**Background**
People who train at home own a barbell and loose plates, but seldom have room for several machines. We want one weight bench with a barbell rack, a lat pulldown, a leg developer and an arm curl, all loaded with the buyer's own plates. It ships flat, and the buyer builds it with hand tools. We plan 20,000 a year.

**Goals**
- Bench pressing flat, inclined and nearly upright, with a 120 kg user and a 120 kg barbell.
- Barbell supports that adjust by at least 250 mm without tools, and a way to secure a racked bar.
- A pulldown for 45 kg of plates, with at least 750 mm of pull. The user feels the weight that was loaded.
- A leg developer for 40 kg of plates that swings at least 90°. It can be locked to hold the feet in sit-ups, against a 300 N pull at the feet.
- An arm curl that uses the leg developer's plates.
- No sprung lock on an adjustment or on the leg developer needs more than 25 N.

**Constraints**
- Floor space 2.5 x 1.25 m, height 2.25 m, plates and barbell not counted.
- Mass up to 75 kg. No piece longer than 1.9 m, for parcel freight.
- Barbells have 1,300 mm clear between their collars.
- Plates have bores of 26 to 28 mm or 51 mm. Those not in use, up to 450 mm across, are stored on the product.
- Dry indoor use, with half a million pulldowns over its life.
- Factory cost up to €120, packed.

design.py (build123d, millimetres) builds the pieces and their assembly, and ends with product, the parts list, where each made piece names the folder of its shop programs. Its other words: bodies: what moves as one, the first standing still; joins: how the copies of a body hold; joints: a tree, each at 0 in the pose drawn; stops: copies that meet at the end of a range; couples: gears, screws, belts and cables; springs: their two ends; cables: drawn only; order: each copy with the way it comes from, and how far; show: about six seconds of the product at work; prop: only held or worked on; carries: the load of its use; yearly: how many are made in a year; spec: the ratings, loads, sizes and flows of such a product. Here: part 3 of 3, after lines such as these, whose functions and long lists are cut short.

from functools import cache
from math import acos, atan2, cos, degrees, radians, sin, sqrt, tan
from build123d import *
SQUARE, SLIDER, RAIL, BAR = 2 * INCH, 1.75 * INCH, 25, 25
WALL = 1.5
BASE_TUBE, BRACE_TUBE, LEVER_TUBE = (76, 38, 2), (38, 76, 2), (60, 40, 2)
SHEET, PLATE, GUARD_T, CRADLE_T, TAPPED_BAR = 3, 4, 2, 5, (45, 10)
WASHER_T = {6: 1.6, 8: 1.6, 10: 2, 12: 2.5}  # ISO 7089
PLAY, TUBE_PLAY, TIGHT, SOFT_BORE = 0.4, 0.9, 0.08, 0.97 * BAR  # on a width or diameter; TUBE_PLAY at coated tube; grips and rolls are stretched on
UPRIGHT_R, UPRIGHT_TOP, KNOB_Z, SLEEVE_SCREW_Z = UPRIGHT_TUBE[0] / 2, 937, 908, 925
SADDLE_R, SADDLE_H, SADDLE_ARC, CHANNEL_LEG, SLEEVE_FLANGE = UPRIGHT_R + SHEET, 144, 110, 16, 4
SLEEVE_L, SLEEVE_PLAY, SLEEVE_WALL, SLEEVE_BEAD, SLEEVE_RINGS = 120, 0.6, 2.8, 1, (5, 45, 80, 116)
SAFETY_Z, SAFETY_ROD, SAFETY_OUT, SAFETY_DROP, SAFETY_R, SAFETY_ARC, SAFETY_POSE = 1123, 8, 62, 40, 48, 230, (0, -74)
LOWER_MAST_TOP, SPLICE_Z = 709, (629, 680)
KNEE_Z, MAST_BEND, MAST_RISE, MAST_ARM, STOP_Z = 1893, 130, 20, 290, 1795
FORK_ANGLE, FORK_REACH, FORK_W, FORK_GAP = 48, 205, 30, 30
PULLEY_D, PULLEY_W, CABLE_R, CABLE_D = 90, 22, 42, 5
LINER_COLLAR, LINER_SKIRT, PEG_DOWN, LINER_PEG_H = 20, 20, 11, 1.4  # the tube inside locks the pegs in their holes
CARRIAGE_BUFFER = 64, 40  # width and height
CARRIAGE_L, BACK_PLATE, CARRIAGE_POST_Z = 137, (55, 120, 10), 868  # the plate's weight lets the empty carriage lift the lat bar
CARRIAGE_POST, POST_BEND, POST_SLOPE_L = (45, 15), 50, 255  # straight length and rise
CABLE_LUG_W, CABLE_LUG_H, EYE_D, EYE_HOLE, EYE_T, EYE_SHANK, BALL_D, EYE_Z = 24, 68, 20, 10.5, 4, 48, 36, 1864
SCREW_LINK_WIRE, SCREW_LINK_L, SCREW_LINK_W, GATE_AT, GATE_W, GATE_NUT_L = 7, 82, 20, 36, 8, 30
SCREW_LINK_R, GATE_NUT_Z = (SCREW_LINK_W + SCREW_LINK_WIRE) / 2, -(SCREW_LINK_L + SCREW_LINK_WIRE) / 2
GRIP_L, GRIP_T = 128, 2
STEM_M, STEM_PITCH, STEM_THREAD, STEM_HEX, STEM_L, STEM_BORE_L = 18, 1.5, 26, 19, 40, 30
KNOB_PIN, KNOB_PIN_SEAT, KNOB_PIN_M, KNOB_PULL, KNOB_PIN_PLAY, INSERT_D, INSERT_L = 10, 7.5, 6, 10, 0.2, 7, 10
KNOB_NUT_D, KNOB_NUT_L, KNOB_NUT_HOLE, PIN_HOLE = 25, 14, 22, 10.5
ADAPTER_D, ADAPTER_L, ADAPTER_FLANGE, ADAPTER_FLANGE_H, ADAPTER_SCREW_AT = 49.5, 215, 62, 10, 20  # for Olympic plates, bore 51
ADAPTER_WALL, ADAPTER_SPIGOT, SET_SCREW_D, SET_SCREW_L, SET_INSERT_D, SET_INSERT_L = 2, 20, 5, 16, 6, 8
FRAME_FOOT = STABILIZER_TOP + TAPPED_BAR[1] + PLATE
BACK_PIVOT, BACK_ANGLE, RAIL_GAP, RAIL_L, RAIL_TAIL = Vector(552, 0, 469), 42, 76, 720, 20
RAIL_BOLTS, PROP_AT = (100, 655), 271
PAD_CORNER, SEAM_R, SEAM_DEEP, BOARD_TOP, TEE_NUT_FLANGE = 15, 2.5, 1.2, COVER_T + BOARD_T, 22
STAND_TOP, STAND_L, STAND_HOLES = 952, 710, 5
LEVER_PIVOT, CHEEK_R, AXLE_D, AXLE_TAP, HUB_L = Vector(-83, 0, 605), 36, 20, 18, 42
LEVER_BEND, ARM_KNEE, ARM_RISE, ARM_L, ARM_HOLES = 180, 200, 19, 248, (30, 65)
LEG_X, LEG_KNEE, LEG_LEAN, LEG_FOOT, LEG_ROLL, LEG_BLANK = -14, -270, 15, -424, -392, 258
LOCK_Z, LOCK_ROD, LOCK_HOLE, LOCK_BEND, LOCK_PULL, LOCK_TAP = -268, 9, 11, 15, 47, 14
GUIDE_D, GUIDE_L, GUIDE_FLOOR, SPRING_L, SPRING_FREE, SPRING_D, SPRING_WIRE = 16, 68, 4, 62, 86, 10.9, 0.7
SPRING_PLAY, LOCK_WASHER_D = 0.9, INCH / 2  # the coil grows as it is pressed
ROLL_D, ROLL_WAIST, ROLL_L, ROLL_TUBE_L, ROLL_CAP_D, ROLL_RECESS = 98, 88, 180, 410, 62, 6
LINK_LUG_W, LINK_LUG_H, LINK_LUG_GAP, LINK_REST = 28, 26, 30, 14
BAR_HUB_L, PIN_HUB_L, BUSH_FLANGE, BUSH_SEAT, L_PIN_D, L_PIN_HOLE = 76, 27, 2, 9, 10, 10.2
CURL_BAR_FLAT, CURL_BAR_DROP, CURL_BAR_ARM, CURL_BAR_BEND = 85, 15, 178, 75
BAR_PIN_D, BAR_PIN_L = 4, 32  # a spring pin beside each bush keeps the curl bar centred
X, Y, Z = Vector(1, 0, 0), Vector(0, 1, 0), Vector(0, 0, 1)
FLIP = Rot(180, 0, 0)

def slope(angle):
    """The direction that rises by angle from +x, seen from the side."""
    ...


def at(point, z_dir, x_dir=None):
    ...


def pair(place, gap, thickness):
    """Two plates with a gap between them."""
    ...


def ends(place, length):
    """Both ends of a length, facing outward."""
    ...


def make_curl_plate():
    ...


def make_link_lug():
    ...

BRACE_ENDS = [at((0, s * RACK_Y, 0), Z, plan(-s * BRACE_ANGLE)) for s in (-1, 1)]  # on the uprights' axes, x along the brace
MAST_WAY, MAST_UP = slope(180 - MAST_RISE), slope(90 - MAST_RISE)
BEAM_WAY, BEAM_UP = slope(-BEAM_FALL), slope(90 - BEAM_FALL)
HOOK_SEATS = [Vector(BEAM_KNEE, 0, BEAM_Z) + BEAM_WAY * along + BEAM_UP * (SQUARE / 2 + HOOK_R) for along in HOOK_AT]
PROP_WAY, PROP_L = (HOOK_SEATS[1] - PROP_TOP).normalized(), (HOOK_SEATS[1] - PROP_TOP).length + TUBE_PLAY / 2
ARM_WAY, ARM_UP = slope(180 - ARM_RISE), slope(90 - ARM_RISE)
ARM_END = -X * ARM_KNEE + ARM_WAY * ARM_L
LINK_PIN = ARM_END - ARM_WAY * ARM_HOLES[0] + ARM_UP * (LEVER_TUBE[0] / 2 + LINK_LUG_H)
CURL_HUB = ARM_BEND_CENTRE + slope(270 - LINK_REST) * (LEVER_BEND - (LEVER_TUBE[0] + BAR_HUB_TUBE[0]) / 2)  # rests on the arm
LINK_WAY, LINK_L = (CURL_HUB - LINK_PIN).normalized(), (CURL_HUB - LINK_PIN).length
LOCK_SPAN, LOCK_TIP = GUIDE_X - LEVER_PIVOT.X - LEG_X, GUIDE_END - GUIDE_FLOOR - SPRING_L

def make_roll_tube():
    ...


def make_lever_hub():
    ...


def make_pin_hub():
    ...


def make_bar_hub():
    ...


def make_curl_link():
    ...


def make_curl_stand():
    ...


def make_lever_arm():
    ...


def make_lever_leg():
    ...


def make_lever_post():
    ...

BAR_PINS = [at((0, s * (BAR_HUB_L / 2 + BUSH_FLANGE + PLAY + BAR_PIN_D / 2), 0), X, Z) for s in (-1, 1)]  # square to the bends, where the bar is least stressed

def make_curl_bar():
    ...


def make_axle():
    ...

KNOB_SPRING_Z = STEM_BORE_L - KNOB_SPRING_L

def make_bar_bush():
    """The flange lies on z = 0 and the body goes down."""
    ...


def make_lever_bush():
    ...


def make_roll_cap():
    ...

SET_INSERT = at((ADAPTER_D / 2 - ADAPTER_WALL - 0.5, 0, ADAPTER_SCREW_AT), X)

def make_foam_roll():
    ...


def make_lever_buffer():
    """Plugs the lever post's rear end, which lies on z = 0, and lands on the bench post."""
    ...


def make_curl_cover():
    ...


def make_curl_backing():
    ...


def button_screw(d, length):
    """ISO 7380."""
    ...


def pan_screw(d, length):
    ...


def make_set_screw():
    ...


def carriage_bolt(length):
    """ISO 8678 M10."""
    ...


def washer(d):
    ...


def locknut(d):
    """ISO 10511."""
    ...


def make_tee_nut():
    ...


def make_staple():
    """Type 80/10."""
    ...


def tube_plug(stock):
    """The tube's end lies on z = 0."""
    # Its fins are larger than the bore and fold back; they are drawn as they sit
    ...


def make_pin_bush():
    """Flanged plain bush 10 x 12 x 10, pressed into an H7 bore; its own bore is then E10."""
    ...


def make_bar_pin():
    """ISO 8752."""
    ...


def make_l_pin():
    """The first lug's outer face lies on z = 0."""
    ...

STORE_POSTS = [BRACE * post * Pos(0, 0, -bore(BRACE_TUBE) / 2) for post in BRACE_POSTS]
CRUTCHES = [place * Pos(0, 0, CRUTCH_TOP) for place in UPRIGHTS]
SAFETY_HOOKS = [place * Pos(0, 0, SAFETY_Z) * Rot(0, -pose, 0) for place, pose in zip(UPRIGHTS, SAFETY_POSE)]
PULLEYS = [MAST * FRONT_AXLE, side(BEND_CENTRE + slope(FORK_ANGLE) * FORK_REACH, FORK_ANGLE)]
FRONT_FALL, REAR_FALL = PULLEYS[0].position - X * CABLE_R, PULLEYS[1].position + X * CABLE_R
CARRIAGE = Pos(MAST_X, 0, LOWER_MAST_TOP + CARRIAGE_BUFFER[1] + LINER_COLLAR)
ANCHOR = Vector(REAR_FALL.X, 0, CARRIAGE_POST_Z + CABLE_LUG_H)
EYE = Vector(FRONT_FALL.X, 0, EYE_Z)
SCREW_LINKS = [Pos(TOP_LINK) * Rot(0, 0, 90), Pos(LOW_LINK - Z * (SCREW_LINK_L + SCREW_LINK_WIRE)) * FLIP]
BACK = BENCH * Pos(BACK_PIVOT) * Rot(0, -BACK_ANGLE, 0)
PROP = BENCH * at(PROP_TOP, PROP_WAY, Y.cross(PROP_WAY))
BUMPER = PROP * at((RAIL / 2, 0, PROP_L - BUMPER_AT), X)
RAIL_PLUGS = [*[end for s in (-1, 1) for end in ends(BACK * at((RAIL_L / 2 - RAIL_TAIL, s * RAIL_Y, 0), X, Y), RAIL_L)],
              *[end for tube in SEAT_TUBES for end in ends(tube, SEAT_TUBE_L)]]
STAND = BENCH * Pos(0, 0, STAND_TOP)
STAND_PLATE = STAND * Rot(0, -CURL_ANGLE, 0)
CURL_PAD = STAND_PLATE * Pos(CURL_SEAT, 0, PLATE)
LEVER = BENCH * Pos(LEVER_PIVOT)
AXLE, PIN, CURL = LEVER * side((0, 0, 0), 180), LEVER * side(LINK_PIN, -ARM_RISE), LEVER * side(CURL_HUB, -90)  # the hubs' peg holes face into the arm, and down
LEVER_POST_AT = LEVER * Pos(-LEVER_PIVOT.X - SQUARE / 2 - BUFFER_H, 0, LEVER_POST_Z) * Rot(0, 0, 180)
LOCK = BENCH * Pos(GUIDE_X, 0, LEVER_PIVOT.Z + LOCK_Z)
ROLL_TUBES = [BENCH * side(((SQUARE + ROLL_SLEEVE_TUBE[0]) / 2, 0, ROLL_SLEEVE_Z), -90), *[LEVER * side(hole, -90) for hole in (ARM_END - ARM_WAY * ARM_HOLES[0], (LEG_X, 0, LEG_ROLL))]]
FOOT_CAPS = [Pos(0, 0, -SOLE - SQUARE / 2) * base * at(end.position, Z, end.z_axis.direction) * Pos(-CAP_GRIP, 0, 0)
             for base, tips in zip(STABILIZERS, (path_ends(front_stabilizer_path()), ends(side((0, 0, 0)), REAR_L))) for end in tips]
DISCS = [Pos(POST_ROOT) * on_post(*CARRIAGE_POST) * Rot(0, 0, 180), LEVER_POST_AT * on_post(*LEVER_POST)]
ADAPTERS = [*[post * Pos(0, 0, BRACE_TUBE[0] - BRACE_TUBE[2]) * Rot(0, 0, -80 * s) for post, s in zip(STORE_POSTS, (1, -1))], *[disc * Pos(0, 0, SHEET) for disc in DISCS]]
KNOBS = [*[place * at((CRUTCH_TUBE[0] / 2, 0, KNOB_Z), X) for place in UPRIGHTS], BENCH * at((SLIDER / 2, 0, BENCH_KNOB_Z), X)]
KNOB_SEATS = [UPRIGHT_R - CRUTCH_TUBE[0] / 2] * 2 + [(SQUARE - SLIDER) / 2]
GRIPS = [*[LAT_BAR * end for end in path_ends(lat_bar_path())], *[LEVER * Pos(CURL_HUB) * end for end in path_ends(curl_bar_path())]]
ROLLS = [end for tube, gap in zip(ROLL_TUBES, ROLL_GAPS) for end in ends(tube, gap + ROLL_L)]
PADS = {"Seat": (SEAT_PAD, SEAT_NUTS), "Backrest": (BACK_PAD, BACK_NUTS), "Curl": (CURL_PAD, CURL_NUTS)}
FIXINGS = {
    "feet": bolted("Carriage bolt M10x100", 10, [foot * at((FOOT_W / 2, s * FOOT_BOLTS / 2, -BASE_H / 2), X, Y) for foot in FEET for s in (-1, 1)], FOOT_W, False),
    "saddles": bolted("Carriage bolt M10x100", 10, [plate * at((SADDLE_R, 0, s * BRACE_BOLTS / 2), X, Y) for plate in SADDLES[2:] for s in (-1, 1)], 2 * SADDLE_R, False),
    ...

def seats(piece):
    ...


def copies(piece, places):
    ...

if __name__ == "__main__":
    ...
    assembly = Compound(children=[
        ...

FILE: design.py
        CURL_PAD * make_curl_cover(),  # Curl cover-1
        CURL_PAD * make_curl_backing(),  # Curl backing-1
        *copies(make_tee_nut(), [pad * Pos(x, y, BOARD_TOP) for pad, nuts in PADS.values() for x, y in nuts]),  # Tee nut
        STAND * make_curl_stand(),  # Curl stand-1

        STAND_PLATE * make_curl_plate(),  # Curl plate-1
        AXLE * Pos(0, 0, -SQUARE / 2) * make_axle(),  # Axle-1
        AXLE * make_lever_hub(),  # Lever hub-1
        *copies(make_lever_bush(), ends(AXLE, HUB_L)),  # Lever bush
        LEVER * make_lever_arm(),  # Lever arm-1
        LEVER * make_lever_leg(),  # Lever leg-1
        *copies(tube_plug(LEVER_TUBE), [LEVER * at(ARM_END, ARM_WAY, ARM_UP), LEVER * at((LEG_X, 0, LEG_FOOT), -Z, X)]),  # Lever plug
        LEVER_POST_AT * make_lever_post(),  # Lever post-1
        LEVER_POST_AT * at((0, 0, 0), -X) * make_lever_buffer(),  # Lever buffer-1
        *copies(make_link_lug(), pair(PIN, LINK_LUG_GAP, SHEET)),  # Link lug
        *copies(make_roll_tube(), ROLL_TUBES),  # Roll tube
        *copies(make_foam_roll(), ROLLS),  # Foam roll
        *copies(make_roll_cap(), [end for tube in ROLL_TUBES for end in ends(tube, ROLL_TUBE_L)]),  # Roll cap
        LEVER * at(LINK_PIN, LINK_WAY, Y.cross(LINK_WAY)) * make_curl_link(),  # Curl link-1
        PIN * make_pin_hub(),  # Pin hub-1
        *copies(make_pin_bush(), ends(PIN, PIN_HUB_L)),  # Pin bush
        PIN * Pos(0, 0, LINK_LUG_GAP / 2 + SHEET) * Rot(0, 0, ARM_RISE) * make_l_pin(),  # L-pin-1
        CURL * make_bar_hub(),  # Bar hub-1
        *copies(make_bar_bush(), ends(CURL, BAR_HUB_L)),  # Bar bush
        LEVER * Pos(CURL_HUB) * make_curl_bar(),  # Curl bar-1
        *copies(make_bar_pin(), [LEVER * Pos(CURL_HUB) * place for place in BAR_PINS]),  # Bar pin
        *copies(carriage_bolt(100), seats("Carriage bolt M10x100")),  # Carriage bolt M10x100
        *copies(carriage_bolt(75), seats("Carriage bolt M10x75")),  # Carriage bolt M10x75
        *copies(button_screw(12, 150), seats("Screw M12x150")),  # Screw M12x150
        *copies(button_screw(10, 70), seats("Screw M10x70")),  # Screw M10x70
        *copies(button_screw(10, 55), seats("Screw M10x55")),  # Screw M10x55
        *copies(button_screw(10, 25), seats("Screw M10x25")),  # Screw M10x25
        *copies(button_screw(10, 20), seats("Screw M10x20")),  # Screw M10x20
        *copies(button_screw(8, 60), seats("Screw M8x60")),  # Screw M8x60
        *copies(button_screw(8, 40), seats("Screw M8x40")),  # Screw M8x40
        *copies(button_screw(8, 20), seats("Screw M8x20")),  # Screw M8x20
        *copies(pan_screw(6, 12), seats("Screw M6x12")),  # Screw M6x12
        *copies(pan_screw(4.2, 6.5), seats("Sleeve screw")),  # Sleeve screw
        *copies(pan_screw(4.2, 13), seats("Bumper screw")),  # Bumper screw
        *copies(make_set_screw(), seats("Set screw")),  # Set screw
        *copies(make_staple(), seats("Staple")),  # Staple
        *copies(washer(12), seats("Washer M12")),  # Washer M12
        *copies(washer(10), seats("Washer M10")),  # Washer M10
        *copies(washer(8), seats("Washer M8")),  # Washer M8
        *copies(washer(6), seats("Washer M6")),  # Washer M6
        *copies(locknut(12), seats("Locknut M12")),  # Locknut M12
        *copies(locknut(10), seats("Locknut M10")),  # Locknut M10
        *copies(locknut(8), seats("Locknut M8")),  # Locknut M8
    ])


# ---- The product


def each(piece, *numbers):
    return [f"{piece}-{n}" for n in numbers]


def numbered_fixings():
    """Each fixing's copies by name, with the way they come from."""
    count, named = {}, {}
    for key, stack in FIXINGS.items():
        for piece, place in stack:
            count[piece] = count.get(piece, 0) + 1
            named.setdefault(key, {})[f"{piece}-{count[piece]}"] = place
    return named


FIXED = numbered_fixings()


def fixings(*keys):
    return [name for key in keys for name in FIXED[key]]


def way(place):
    return list(place.z_axis.direction if isinstance(place, Location) else place)


def spot(place):
    return list(place.position)


def put(names, source=None, travel=60, **more):
    step = {"put": [names] if isinstance(names, str) else names, **more}
    return step if source is None else {**step, "from": way(source), "travel": travel}


def put_each(piece, places, travel=60, first=1):
    return [put(f"{piece}-{n}", place, travel) for n, place in enumerate(places, first)]


def fasten(key, travel):
    return [put(name, place, 25 if name.startswith(("Washer", "Locknut")) else travel) for name, place in FIXED[key].items()]


def group(name, *steps):
    return {"group": name, "steps": list(steps)}


def joined(how, base, *others):
    return [[other, base, how] for other in others]


def made(material, finish, *names):
    return {name: {"folder": name.lower().replace(" ", "_"), "material": material, "finish": finish} for name in names}


def thread(male, d, pitch, start, end):
    return {"threads": [{"male": male, "d": d, "pitch": pitch, "from": start, "to": end}]}


def bought(what, material="zinc steel", finish="zinc steel", **more):
    return {"bought": what, "material": material, "finish": finish, **more}


def hinge(name, on, place, **more):
    return {"name": name, "type": "hinge", "on": on, "moves": name, "at": spot(place), "axis": [0, 1, 0], **more}


STEEL, PAINT, BLACK = "mild steel S235", "#c4c7cc paint", "black plastic"
pieces = {
    **made(STEEL, PAINT, "Base half", "Foot channel", "Left upright", "Right upright", "Knob nut", "Crutch tube", "Brace", "Saddle", "Mast channel",
           "Storage post", "Post nut", "Lower mast", "Strut", "Strut foot", "Upper mast", "Fork plate", "Carriage tube", "Back plate", "Carriage post",
           "Carriage gusset", "Cable lug", "Stop disc", "Front stabilizer", "Rear stabilizer", "Tapped plate", "Foot plate", "Bench post", "Gusset", "Cheek",
           "Seat tube", "Pivot plate", "Pivot tube", "Roll sleeve", "Lock guide", "Prop", "Prop rod", "Curl stand", "Curl plate", "Lever hub",
           "Lever arm", "Lever leg", "Lever post", "Link lug", "Roll tube", "Curl link", "Pin hub", "Bar hub"),
    **made(STEEL, "chrome", "Lat lug", "Curl bar"),
    **made("structural steel S355", "chrome", "Lat bar"),
    **made(STEEL, "zinc steel", "Hook shoulder", "Lock collar", "Cable guard", "Pulley spacer", "Stop sleeve"),
    **made("structural steel S355", PAINT, "Cradle", "Bar hanger", "Beam", "Prop hook", "Backrest rail"),
    **made("structural steel S355", "zinc steel", "Left safety hook", "Right safety hook", "Lock pin"),
    **made("free-cutting steel 11SMnPb30", "zinc steel", "Axle"),
    **made("cold-heading steel C10C", "zinc steel", "Knob stem", "Knob pin", "Pulley bush"),
    **made("spring steel", "zinc steel", "Spring collar", "Lock spring", "Knob spring"),
    **made("PA6", BLACK, "Upright sleeve", "Liner", "Pulley", "Lever bush", "Bar bush"),
    **made("PP", BLACK, "Foot cap", "Roll cap", "Knob grip", "Adapter", "Adapter flange"),
    **made("rubber NR", "black rubber", "Bumper", "Carriage buffer", "Lever buffer", "Grip"),
    **made("foam", "#55585e plastic", "Foam roll", "Seat foam", "Backrest foam", "Curl foam"),
    **made("fabric", "#55585e plastic", *[f"{pad} {panel}" for pad in PADS for panel in ("cover", "backing")]),  # vinyl-coated cloth
    **made("plywood", "plywood", "Seat board", "Backrest board", "Curl board"),
    **{name: bought(f"tube end plug for tube {size}", "polyethylene", BLACK) for name, size in
       (("Base plug", "76 x 38"), ("Mast plug", "44.5 x 44.5"), ("Lever plug", "60 x 40"), ("Rail plug", "25 x 25"), ("Round plug", "dia. 25"))},
    **{f"Carriage bolt M10x{n}": bought(f"carriage bolt ISO 8678 M10 x {n}, short square neck, class 8.8", **thread(True, 10, 1.5, [0, 0, -n], [0, 0, 26 - n])) for n in (75, 100)},
    **{f"Screw {size}": {"bought": f"ISO7380 {size}"} for size in ("M10x70", "M10x55", "M10x25", "M8x60", "M8x40", "M8x20")},
    "Screw M10x20": bought("button head screw M10 x 20, class 10.9, with locking patch", **thread(True, 10, 1.5, [0, 0, -20], [0, 0, 0])),
    **{f"Washer M{d}": {"bought": f"ISO7089 M{d}"} for d in (8, 10, 12)},
    "Washer M6": bought(f"plain washer for M6, 6.4 x {LOCK_WASHER_D} x {WASHER_T[6]}"),
    **{f"Locknut M{d}": {"bought": f"ISO10511 M{d}"} for d in (8, 10, 12)},
    **{f"Bearing {ring} ring": {"bought": "BEARING 6000"} for ring in ("inner", "outer")},
    "Screw M12x150": bought("button head screw M12 x 150, class 8.8", **thread(True, 12, 1.75, [0, 0, -150], [0, 0, -114])),
    "Screw M6x12": bought("pan head screw M6 x 12, cross recess, with locking patch", **thread(True, 6, 1, [0, 0, -12], [0, 0, 0])),
    "Sleeve screw": {"bought": "TAPPING 4.2x6.5"},
    "Bumper screw": {"bought": "TAPPING 4.2x13"},
    "Knob insert": {"bought": f"INSERT M{KNOB_PIN_M}x{INSERT_L}"},
    "Adapter insert": {"bought": f"INSERT M{SET_SCREW_D}x{SET_INSERT_L}"},
    "Set screw": bought(f"set screw ISO 4026 M{SET_SCREW_D} x {SET_SCREW_L}, with locking patch", **thread(True, SET_SCREW_D, 0.8, [0, 0, -SET_SCREW_L], [0, 0, 0])),
    "Pin bush": bought("flanged plain bush 10 x 12 x 10, flange 18, plastic", "filled pa6 with solid lubricant", BLACK, grams=0.71),
    "Tee nut": bought("tee nut M8 x 11, four prongs, steel", "mild steel", grams=6.1, **thread(False, 8, 1.25, [0, 0, -9.5], [0, 0, 1.5])),
    "Weld nut": bought("hexagon weld nut DIN 929 M10", "mild steel", PAINT, **thread(False, 10, 1.5, [0, 0, 0], [0, 0, 8])),
    "Staple": bought("staple 80/10, crown 12.8 x leg 10, upholstery", grams=0.15),
    "Bar pin": bought(f"slotted spring pin ISO 8752 {BAR_PIN_D} x {BAR_PIN_L}, heavy duty", "spring steel"),
    "L-pin": bought("L-shaped detent pin 10 x 36 with sprung ball"),
    "Cable eye": bought("eye terminal swaged on 5 mm coated steel rope, 9 kN"),
    "Cable ball": bought("cable stop ball 36 for 5 mm rope", "nylon", BLACK),
    **{name: bought("screw link 7 mm, long, 400 kg") for name in ("Screw link", "Link nut")},  # the nut screws over the gate; its thread is left out
    "Chain": bought("link chain DIN5685-C 5 x 35, 6 links, 160 kg, zinc-plated", "mild steel", grams=90),
}
pieces["Spring collar"]["flexible"] = True
pieces["Knob stem"] |= thread(True, STEM_M, STEM_PITCH, [0, 0, 0], [0, 0, STEM_THREAD])
pieces["Knob nut"] |= thread(False, STEM_M, STEM_PITCH, [0, 0, 0], [0, 0, KNOB_NUT_L + WALL])
pieces["Knob pin"] |= thread(True, KNOB_PIN_M, 1, [0, 0, STEM_L - 1], [0, 0, STEM_L + INSERT_L])

ROLL_PARTS = [[f"Roll tube-{n}", *each("Foam roll", 2 * n - 1, 2 * n), *each("Roll cap", 2 * n - 1, 2 * n)] for n in (1, 2, 3)]
ADAPTER_PARTS = [[f"Adapter flange-{n}", f"Adapter insert-{n}", f"Adapter-{n}", f"Spring collar-{n}", *fixings(f"adapter {n}")] for n in (1, 2, 3, 4)]
TEE_NUTS = {"Seat": each("Tee nut", 1, 2, 3, 4), "Backrest": each("Tee nut", 5, 6, 7, 8), "Curl": each("Tee nut", 9, 10)}
PAD_PARTS = {pad: [f"{pad} board-1", f"{pad} foam-1", f"{pad} cover-1", f"{pad} backing-1", *nuts, *fixings(pad, f"{pad} staples")] for pad, nuts in TEE_NUTS.items()}
SIDES = "left", "right"
KNOB_NAMES, PIN_NAMES = [[f"{place} {part}" for place in (*SIDES, "bench")] for part in ("knob", "pin")]
KNOB_SLACK, KNOB_OFF, STROKE = 360, 360 * (KNOB_SEATS[0] + KNOB_NUT_L) / STEM_PITCH, STOP_Z - 8 - (LOWER_MAST_TOP + CARRIAGE_BUFFER[1] + CARRIAGE_L + 2 * LINER_COLLAR)
PROP_RANGE, BACK_RANGE, BACK_LIFT, CRUTCH_OUT, STAND_OUT = [-110, 58], [-68, 54.6], -60, 290, 900
LEVER_SWING, LINK_SWING, HUB_SWING = 163, 202, 740

bodies = {
    "frame": [],
    **{name: [f"Knob stem-{n}", f"Knob spring-{n}"] for n, name in enumerate(KNOB_NAMES, 1)},
    **{name: [f"Knob pin-{n}", f"Knob grip-{n}", f"Knob insert-{n}"] for n, name in enumerate(PIN_NAMES, 1)},
    **{f"{hand} crutch": [f"Crutch tube-{n}", f"Cradle-{n}"] for n, hand in enumerate(SIDES, 1)},
    **{f"{hand} hook": [f"{hand.title()} safety hook-1", f"Hook shoulder-{n}", *fixings(f"{hand} hook")] for n, hand in enumerate(SIDES, 1)},
    **{f"{end} pulley": [f"Pulley-{n}", f"Bearing outer ring-{n}"] for n, end in enumerate(("front", "rear"), 1)},
    "carriage": ["Carriage tube-1", "Liner-1", "Liner-2", "Back plate-1", "Carriage post-1", "Carriage gusset-1", "Cable lug-1", "Stop disc-1", "Round plug-3",
                 "Cable eye-2", *fixings("anchor"), *ADAPTER_PARTS[2]],
    "lat bar": ["Cable eye-1", "Cable ball-1", *each("Screw link", 1, 2), *each("Link nut", 1, 2), "Chain-1", "Lat lug-1", "Lat bar-1", "Grip-1", "Grip-2"],  # the links swing in each other
    "backrest": [*each("Backrest rail", 1, 2), *each("Rail plug", 1, 2, 3, 4), *PAD_PARTS["Backrest"], *fixings("back pivot", "prop pivot")],
    "prop": ["Prop-1", "Pivot tube-2", "Prop rod-1", "Bumper-1", *fixings("bumper")],
    "stand": ["Curl stand-1", "Curl plate-1", *PAD_PARTS["Curl"]],
    "lock": ["Lock pin-1", "Lock collar-1", *fixings("lock")],
    "lever": ["Lever hub-1", "Lever arm-1", "Lever leg-1", "Lever post-1", "Stop disc-2", *each("Lever bush", 1, 2), *each("Lever plug", 1, 2), *each("Link lug", 1, 2),
              "Round plug-4", "Lever buffer-1", "L-pin-1", *ROLL_PARTS[1], *ROLL_PARTS[2], *ADAPTER_PARTS[3]],
    "link": ["Curl link-1", "Pin hub-1", "Bar hub-1", *each("Pin bush", 1, 2), *each("Bar bush", 1, 2)],
    "curl bar": ["Curl bar-1", "Grip-3", "Grip-4", *each("Bar pin", 1, 2)],
}

joins = [
    # MIG welds
    *joined("weld", "Left upright-1", "Foot channel-1", "Knob nut-1"),
    *joined("weld", "Right upright-1", "Foot channel-2", "Knob nut-2"),
    *joined("weld", "Lower mast-1", "Foot channel-3"),
    *joined("weld", "Brace-1", "Saddle-1", "Saddle-2", "Mast channel-1"),
    *joined("weld", "Strut-1", "Mast channel-2", "Strut foot-1"),
    *joined("weld", "Mast channel-2", "Weld nut-1"),
    *joined("weld", "Upper mast-1", "Bar hanger-1", "Fork plate-1", "Fork plate-2"),
    *joined("weld", "Back plate-1", "Carriage tube-1", "Carriage post-1", "Carriage gusset-1"),
    *joined("weld", "Carriage post-1", "Carriage gusset-1", "Cable lug-1", "Stop disc-1"),
    *joined("weld", "Lat bar-1", "Lat lug-1"),
    *joined("weld", "Lock pin-1", "Lock collar-1"),
    *[[f"Hook shoulder-{n}", f"{hand.title()} safety hook-1", "weld"] for n, hand in enumerate(SIDES, 1)],
    *[[f"{a}-{n}", f"{b}-{n}", "weld"] for a, b in (("Cradle", "Crutch tube"), ("Post nut", "Storage post")) for n in (1, 2)],
    *joined("weld", "Front stabilizer-1", "Tapped plate-1"),
    *joined("weld", "Rear stabilizer-1", "Tapped plate-2"),
    *joined("weld", "Bench post-1", "Foot plate-1", "Beam-1", "Gusset-1", "Cheek-1", "Cheek-2", "Roll sleeve-1", "Lock guide-1", "Knob nut-3"),
    *joined("weld", "Beam-1", "Foot plate-2", "Gusset-1", *each("Seat tube", 1, 2), *each("Pivot plate", 1, 2), *each("Prop hook", *range(1, 7))),
    *joined("weld", "Pivot tube-1", "Pivot plate-1", "Pivot plate-2"),
    *joined("weld", "Prop-1", "Pivot tube-2", "Prop rod-1"),
    *joined("weld", "Curl stand-1", "Curl plate-1"),
    *joined("weld", "Lever arm-1", "Lever hub-1", "Lever leg-1", "Link lug-1", "Link lug-2"),
    *joined("weld", "Lever post-1", "Lever leg-1", "Stop disc-2"),
    *joined("weld", "Curl link-1", "Pin hub-1", "Bar hub-1"),

    # Plugs, rolls and grips are pushed on; moulded caps, bushes and liners snap in
    *[[f"{a}-{n}", f"{b}-{n}", "press"] for a, b in (("Base plug", "Base half"), ("Round plug", "Storage post")) for n in (1, 2)],
    *[[f"Rail plug-{2 * n - end}", tube, "press"] for n, tube in enumerate([*each("Backrest rail", 1, 2), *each("Seat tube", 1, 2)], 1) for end in (1, 0)],
    *[[part, tube, "snap" if "cap" in part else "press"] for tube, *parts in ROLL_PARTS for part in parts],
    *joined("press", "Upper mast-1", "Mast plug-1", "Carriage buffer-1"),
    *joined("press", "Carriage post-1", "Round plug-3"),
    *joined("press", "Lever post-1", "Round plug-4", "Lever buffer-1"),
    *joined("press", "Lever arm-1", "Lever plug-1"),
    *joined("press", "Lever leg-1", "Lever plug-2"),
    *joined("snap", "Front stabilizer-1", "Foot cap-1", "Foot cap-2"),
    *joined("snap", "Rear stabilizer-1", "Foot cap-3", "Foot cap-4"),
    *joined("press", "Lat bar-1", "Grip-1", "Grip-2"),
    *joined("press", "Curl bar-1", "Grip-3", "Grip-4", "Bar pin-1", "Bar pin-2"),
    *[[f"{hub} bush-{n}", f"{hub} hub-1", how] for hub, how in (("Lever", "snap"), ("Pin", "press"), ("Bar", "snap")) for n in (1, 2)],
    *joined("snap", "Carriage tube-1", "Liner-1", "Liner-2"),
    *joined("snap", "Bench post-1", "Liner-3"),
    *joined("snap", "L-pin-1", "Link lug-2"),
    *[[f"Knob insert-{n}", f"Knob grip-{n}", "press"] for n in (1, 2, 3)],  # set hot
    *[[f"Adapter insert-{n}", f"Adapter flange-{n}", "press"] for n in (1, 2, 3, 4)],  # set hot
    *[[f"Pulley-{n}", f"Bearing outer ring-{n}", "overmould"] for n in (1, 2)],
    *[[f"Spring collar-{n}", f"Adapter-{n}", "clamp"] for n in (1, 2, 3, 4)],
    *[[f"{pad} foam-1", f"{pad} board-1", "glue"] for pad in PADS],
    *[[nut, f"{pad} board-1", "press"] for pad, nuts in TEE_NUTS.items() for nut in nuts],  # its prongs are driven into the wood
    *joined("press", "Cable eye-1", "Cable ball-1"),  # the ball comes threaded on the rope and rests on the terminal
    *joined("linked", "Screw link-1", "Cable eye-1", "Chain-1"),
    *joined("linked", "Screw link-2", "Lat lug-1", "Chain-1"),
]


def slide(name, place, axis, travel, **more):
    return {"name": name, "type": "slide", "on": "frame", "moves": name, "at": spot(place), "axis": way(axis), "range": travel, **more}

joints = [
    *[{"name": name, "type": "screw", "on": "frame", "moves": name, "at": spot(knob), "axis": way(knob), "pitch": STEM_PITCH, "range": [0, KNOB_OFF], "comes_out": True}
      for name, knob in zip(KNOB_NAMES, KNOBS)],
    *[slide(name, knob, knob, [0, KNOB_PULL], on=stem) for name, stem, knob in zip(PIN_NAMES, KNOB_NAMES, KNOBS)],
    # With its knob slackened and pulled a crutch can also turn in its sleeve
    *[slide(f"{hand} crutch", CRUTCHES[n], Z, [UPRIGHT_TOP + SLEEVE_FLANGE + 8 - SAFETY_Z, CRUTCH_OUT], after={f"{hand} knob": KNOB_SLACK, f"{hand} pin": KNOB_PULL}, comes_out=True,
            holds_by=[f"Knob pin-{n + 1}", f"Crutch tube-{n + 1}"]) for n, hand in enumerate(SIDES)],
    *[hinge(f"{hand} hook", f"{hand} crutch", SAFETY_HOOKS[n], holds_by=[f"Hook shoulder-{n + 1}", f"Crutch tube-{n + 1}"]) for n, hand in enumerate(SIDES)],
    *[hinge(f"{end} pulley", "frame", pulley) for end, pulley in zip(("front", "rear"), PULLEYS)],
    # The user holds the carriage up by the lat bar; the last of the stroke needs the backrest down
    slide("carriage", CARRIAGE, Z, [0, STROKE], after={"prop": PROP_RANGE[0], "backrest": BACK_RANGE[1]}, holds_by="hand"),
    {"name": "lat bar", "type": "cord", "on": "frame", "moves": "lat bar", "at": list(FRONT_FALL), "axis": [0, 0, -1], "range": [0, STROKE]},  # it can also swing
    hinge("backrest", "frame", BACK, range=BACK_RANGE, after={"prop": PROP_RANGE[0]}, holds_by=["Prop rod-1", "Prop hook-3"]),
    hinge("prop", "backrest", PROP, range=PROP_RANGE, after={"backrest": BACK_LIFT}, holds_by=["Prop rod-1", "Prop hook-3"]),
    slide("stand", STAND, Z, [FRAME_FOOT - STAND_TOP + STAND_L, STAND_OUT], after={"bench knob": KNOB_SLACK, "bench pin": KNOB_PULL}, comes_out=True,
          holds_by=["Knob pin-3", "Curl stand-1"]),
    {"name": "lock", "type": "turn-slide", "on": "frame", "moves": "lock", "at": spot(LOCK), "axis": [0, 1, 0], "range": {"slide": [0, LOCK_PULL]},
     "after": {"lock.slide": LOCK_PULL}},  # pulled, turned down and let go, it stays clear of the lever
    hinge("lever", "frame", AXLE, range=[0, LEVER_SWING], after={"lock.slide": LOCK_PULL, "stand": STAND_OUT}, holds_by="hand"),
    hinge("link", "lever", PIN, range=[-LINK_SWING, 0], holds_by="hand"),
    hinge("curl bar", "link", CURL, holds_by="hand"),
]


def pad_steps(pad):
    """Tee nuts go into the board, the foam is glued on, and the cover is pulled round them and stapled, with the backing."""
    place = PADS[pad][0]
    return group(pad, put(f"{pad} board-1"), put(TEE_NUTS[pad], place, 20), put(f"{pad} foam-1", place), put(f"{pad} cover-1", place),
                 put(f"{pad} backing-1", place * FLIP), put(fixings(f"{pad} staples"), place * FLIP, 20))


def adapter_steps(n):
    place = ADAPTERS[n - 1]
    return [group(f"adapter {n}", put(f"Adapter flange-{n}"), put(f"Adapter insert-{n}", place * SET_INSERT, 20), put(f"Adapter-{n}", place, 30)),
            put(f"@adapter {n}", place, ADAPTER_L + 10), *fasten(f"adapter {n}", 20), put(f"Spring collar-{n}", place, 100)]


def hooked_in(n, name):
    """With the link's nut run back, the eye goes in at the gate and round to the link's end."""
    link = SCREW_LINKS[n - 1]
    out, up = link.x_axis.direction, link.z_axis.direction
    return [put([f"Screw link-{n}", f"Link nut-{n}"]),
            put(name, turn={"at": list(link.position - up * SCREW_LINK_R), "axis": way(link.y_axis.direction), "angle": 90},
                path=[way(up * (SCREW_LINK_R - GATE_AT)), way(out * 40)], aside={f"Link nut-{n}": way(-up * GATE_NUT_L / 2)})]


def spacer_step(n, out):
    """Guard and shim go in last: their room lets the pulley move aside, and the spacer passes between its hub and the fork."""
    moved = ["Pulley-2", "Bearing outer ring-2", "Bearing inner ring-2", *each("Pulley spacer", *range(1, n))]
    room = out * (GUARD_T - PLAY / 2)
    return put(f"Pulley spacer-{n}", path=[way(room), way(slope(FORK_ANGLE) * 24), way(out * 20)], aside={name: way(-room) for name in moved})


def roll_steps(n):
    rolls = ROLLS[2 * n - 2:2 * n]
    return [put(f"Roll tube-{n}", Y, ROLL_TUBE_L), *put_each("Foam roll", rolls, ROLL_L + 20, 2 * n - 1), *put_each("Roll cap", rolls, 30, 2 * n - 1)]


order = [  # each weldment is coated before its plastics go on
    # The rack
    put("Base half-1"), put("Base half-2", Y), put(each("Base plug", 1, 2), -X, 20),
    group("lower mast", put("Foot channel-3"), put("Lower mast-1", Z)), put("@lower mast", Z),
    group("brace", put("Brace-1"), put("Mast channel-1", X), *[put(f"Saddle-{n}", -end.x_axis.direction) for n, end in enumerate(BRACE_ENDS, 1)]), put("@brace", -X),
    *[step for n, (hand, end) in enumerate(zip(SIDES, BRACE_ENDS), 1) for step in (
        group(f"{hand} upright", put(f"Foot channel-{n}"), put(f"{hand.title()} upright-1", Z), put(f"Knob nut-{n}", X, 20), put(f"Upright sleeve-{n}", Z, SLEEVE_L + 10)),
        put(f"@{hand} upright", path=[way(Z * 45), way(end.x_axis.direction * -100)]), put(f"Saddle-{n + 2}", -end.x_axis.direction))],
    group("strut", put("Mast channel-2"), put("Weld nut-1", X), put("Strut-1", X), put("Strut foot-1", -Z)), put("@strut", X),
    *fasten("feet", 110), *fasten("saddles", 110), *fasten("strut", 90), *fasten("sleeves", 16),
    *[step for n, post in enumerate(STORE_POSTS, 1) for step in (
        group(f"post {n}", put(f"Storage post-{n}"), put(f"Post nut-{n}", post * FLIP, 30), put(f"Round plug-{n}", post, 20)), put(f"@post {n}", post))],
    *fasten("posts", 30),
    *[step for n, name in enumerate(KNOB_NAMES, 1) for step in (
        group(f"knob grip {n}", put(f"Knob grip-{n}"), put(f"Knob insert-{n}", -X, 30)),
        group(name, put(f"Knob stem-{n}"), put(f"Knob spring-{n}", -X, 40), put(f"Knob pin-{n}", -X, 70), put(f"@knob grip {n}", X, 30)))],
    *[step for n, (hand, outward) in enumerate(zip(SIDES, (-Y, Y)), 1) for step in (
        group(f"{hand} crutch", put(f"Crutch tube-{n}"), put(f"Cradle-{n}", Z)), put(f"@{hand} crutch", Z, 320), put(f"@{hand} knob", X, 40),
        group(f"{hand} hook", put(f"{hand.title()} safety hook-1"), put(f"Hook shoulder-{n}", -outward, 90)), put(f"@{hand} hook", outward, 90), *fasten(f"{hand} hook", 16))],
    group("carriage", put("Carriage tube-1"), put("Back plate-1", X), put("Carriage post-1", X), put("Carriage gusset-1", -Y), put("Cable lug-1", Z),
          put("Stop disc-1", DISCS[0], POST_SLOPE_L), put("Liner-1", -Z, 30), put("Liner-2", Z, 30), put("Round plug-3", DISCS[0], 20)),
    group("upper mast", put("Upper mast-1"), put("Bar hanger-1", MAST_UP), put(each("Fork plate", 1, 2), slope(FORK_ANGLE)), put("Mast plug-1", MAST_WAY, 20), put("@carriage", -Z, 650), put("Carriage buffer-1", -Z, 450)),
    put("@upper mast", Z, 400), *fasten("splice", 80),
    group("cable end", *hooked_in(1, "Cable eye-1"), put("Cable ball-1", Z)), put("@cable end", -Z),  # the cable goes through the slot before its pulleys go in
    *[group(f"pulley {n}", put([f"Bearing outer ring-{n}", f"Bearing inner ring-{n}"]), put(f"Pulley-{n}", Y)) for n in (1, 2)],
    put("@pulley 1", MAST_UP, 100), *put_each("Pulley bush", ends(PULLEYS[0], 0), 30), *fasten("front pulley", 80),
    put("@pulley 2", Z, 100), spacer_step(1, -Y), spacer_step(2, Y),
    put("Cable guard-1", slope(FORK_ANGLE)), put(fixings("shim"), Z), *fasten("rear pulley", 65), put("Stop sleeve-1", Y), *fasten("stop", 70),
    put("Cable eye-2", Z), *[put(name, -Y) for name in fixings("anchor")[2:]], *fasten("anchor", 30)[:2],  # the nut is held behind the lug and the screw turned in
    group("lat bar", put("Lat bar-1"), put("Lat lug-1", Z), *put_each("Grip", GRIPS[:2], GRIP_L + 10)),
    group("linked bar", *hooked_in(2, "@lat bar")), put("@linked bar", -Z), put("Chain-1", in_place="threaded"),  # its end links go in at the screw links' gates
    # The bench
    *[step for n, end in enumerate(("Front", "Rear"), 1) for step in (
        group(f"stabilizer {n}", put(f"{end} stabilizer-1"), put(f"Tapped plate-{n}", Z),
              *[put(f"Foot cap-{k}", FOOT_CAPS[k - 1].x_axis.direction) for k in (2 * n - 1, 2 * n)]), put(f"@stabilizer {n}", Z))],
    group("bench frame", put("Bench post-1"), put("Beam-1", X), put(each("Foot plate", 1, 2), -Z), put("Gusset-1", -Y), put("Knob nut-3", X, 20), put("Roll sleeve-1", X),
          put("Lock guide-1", -X), put(each("Cheek", 1, 2), -X), put(each("Seat tube", 1, 2), Z), put(each("Pivot plate", 1, 2), Z), put("Pivot tube-1", Z),
          put(each("Prop hook", *range(1, 7)), Z), put("Liner-3", Z, 30), *put_each("Rail plug", RAIL_PLUGS[4:], 20, 5)),
    put("@bench frame", Z), *fasten("stabilizers", 30),
    group("prop", put("Prop-1"), put("Pivot tube-2", -PROP_WAY), put("Prop rod-1", PROP_WAY), put("Bumper-1", BUMPER), *fasten("bumper", 30)), put("@prop", -BEAM_WAY),
    *[step for n, outward in ((1, -Y), (2, Y)) for step in (
        group(f"rail {n}", put(f"Backrest rail-{n}"), *put_each("Rail plug", RAIL_PLUGS[2 * n - 2:2 * n], 20, 2 * n - 1)), put(f"@rail {n}", outward))],
    *fasten("back pivot", 160), *fasten("prop pivot", 160),
    *[step for pad in ("Seat", "Backrest") for step in (pad_steps(pad), put(f"@{pad}", PADS[pad][0]), *fasten(pad, 50))],
    group("lever", put("Lever arm-1"), put("Lever hub-1", X), put("Lever leg-1", -Z), put("Lever post-1", -X, 120), put("Stop disc-2", DISCS[1], POST_SLOPE_L),
          put(each("Link lug", 1, 2), ARM_UP), *put_each("Lever bush", ends(AXLE, 0), 30), put("Lever plug-1", ARM_WAY, 20), put("Lever plug-2", -Z, 20),
          put("Round plug-4", DISCS[1], 20), put("Lever buffer-1", X, 20), put("Axle-1", Y)),
    put("@lever", -X, 100), *fasten("axle", 30),
    group("lock pin", put("Lock pin-1"), put("Lock collar-1", -Y, 80)), put("@lock pin", Y, 90), put("Lock spring-1", -Y, 90), *fasten("lock", 30),
    group("curl link", put("Curl link-1"), put("Pin hub-1", -LINK_WAY), put("Bar hub-1", LINK_WAY), *put_each("Pin bush", ends(PIN, 0), 20)),
    group("curl bar", put("Curl bar-1"),
          put("@curl link", Y.rotate(Axis.X, -CURL_BAR_DROP), CURL_BAR_ARM, turn={"at": list(CURL.position - Z * HUB_SWING), "axis": [1, 0, 0], "angle": -CURL_BAR_DROP}),
          put(each("Bar bush", 1, 2), along="Curl bar-1"), put(each("Bar pin", 1, 2), X, 40), *put_each("Grip", GRIPS[2:], GRIP_L + 10, 3)),
    put("@curl bar", Z), put("L-pin-1", -Y), *roll_steps(1), *roll_steps(2), *roll_steps(3),
    pad_steps("Curl"), group("stand", put("Curl stand-1"), put("Curl plate-1", Z), put("@Curl", CURL_PAD), *fasten("Curl", 30)), put("@stand", Z, 400), put("@bench knob", X, 40),
    *[step for n in (1, 2, 3, 4) for step in adapter_steps(n)],
]

CABLE = [["lat bar", list(EYE + Z * EYE_SHANK), way(Z)],
         *[["frame", list(pulley.position + slope(angle) * CABLE_R), way(slope(angle - 90))] for pulley, angles in zip(PULLEYS, ((180, 135, 90), (90, 45, 0))) for angle in angles],
         ["carriage", list(ANCHOR + Z * EYE_SHANK), way(-Z)]]


def propped(hook, ahead=0):
    """The joints' values that lay the prop's rod in a pair of hooks, or so far ahead of them."""
    reach = HOOK_SEATS[hook] + (BEAM_UP / 4 - BEAM_WAY) * ahead - BACK_PIVOT
    angle = degrees(atan2(reach.Z, reach.X) + acos((PROP_AT ** 2 + reach.length ** 2 - PROP_L ** 2) / (2 * PROP_AT * reach.length)))
    return {"backrest": BACK_ANGLE - angle, "prop": PROP_WAY.get_signed_angle(reach - slope(angle) * PROP_AT, Y) + angle - BACK_ANGLE}


product = {
    "name": "Weight bench with barbell rack, lat pulldown, leg developer and arm curl",
    "yearly": 20000,
    "pieces": pieces,
    "bodies": bodies,
    "joins": joins,
    "joints": joints,
    "stops": [
        {"joint": "carriage", "at": 0, "between": ["Liner-1", "Carriage buffer-1"]},
        {"joint": "carriage", "at": STROKE, "between": ["Liner-2", fixings("stop")[0]]},
        {"joint": "backrest", "at": BACK_RANGE[1], "between": ["Backrest cover-1", "Brace-1"]},  # let down past the last hooks
        {"joint": "lever", "at": 0, "between": ["Lever buffer-1", "Bench post-1"]},
        {"joint": "lock.slide", "at": 0, "between": ["Lock collar-1", "Lock guide-1"]},
        {"joint": "lock.slide", "at": LOCK_PULL, "between": ["Washer M6-1", "Lock guide-1"]},
        *[{"joint": name, "at": pull, "between": [f"{piece}-{n}", f"Knob stem-{n}"]} for n, name in enumerate(PIN_NAMES, 1) for pull, piece in ((0, "Knob grip"), (KNOB_PULL, "Knob pin"))],
        {"joint": "link", "at": 0, "between": ["Bar hub-1", "Lever arm-1"]},
    ],
    "couples": [{"follows": "lat bar", "drive": "carriage", "ratio": 1, "cable": True}],
    "springs": [{"copy": "Lock spring-1", "from": ["frame", spot(LOCK * Pos(0, LOCK_TIP + SPRING_L, 0))], "to": ["lock", spot(LOCK * Pos(0, LOCK_TIP, 0))]},
                *[{"copy": f"Knob spring-{n + 1}", "from": [KNOB_NAMES[n], spot(knob * Pos(0, 0, STEM_BORE_L))], "to": [PIN_NAMES[n], spot(knob * Pos(0, 0, KNOB_SPRING_Z))]}
                  for n, knob in enumerate(KNOBS)]],
    "cables": [{"d": CABLE_D, "finish": "black rubber", "through": CABLE}],
    "carries": [{"on": ["Seat cover-1", "Backrest cover-1"], "newtons": 2 * 1335}, {"on": each("Cradle", 1, 2), "newtons": 1335}],  # a user of 136 kg presses a barbell of 136 kg
    "spec": {"size": [2200, 1150, 2050], "grams": 71000,
             "loads": [{"on": "Carriage post-1", "newtons": 490, "way": way(-Z)}, {"on": "Lever post-1", "newtons": 440, "way": way(-Z)}]},  # plates of 50 and 45 kg
    "order": order,
    "show": [
        {"move": {"lock.slide": LOCK_PULL, "link": -110}, "seconds": 0.5},
        {"move": {"lock.turn": -90}, "seconds": 0.3},
        {"move": {"lock.slide": 0}, "seconds": 0.2},
        {"move": {"lever": 45, "link": -125, **propped(1, 16)}, "seconds": 0.9},
        {"move": {"lever": 0, "link": -110, "backrest": -12}, "seconds": 0.9},
        {"move": {"link": 0, "prop": propped(2, 24)["prop"]}, "seconds": 0.6},
        {"move": propped(2, 24), "seconds": 0.6},
        {"move": propped(2), "seconds": 0.3},
        *[{"move": {"carriage": lift, "front pulley": -degrees(lift / CABLE_R), "rear pulley": -degrees(lift / CABLE_R)}, "seconds": 1.3} for lift in (600, 0)],
    ],
}
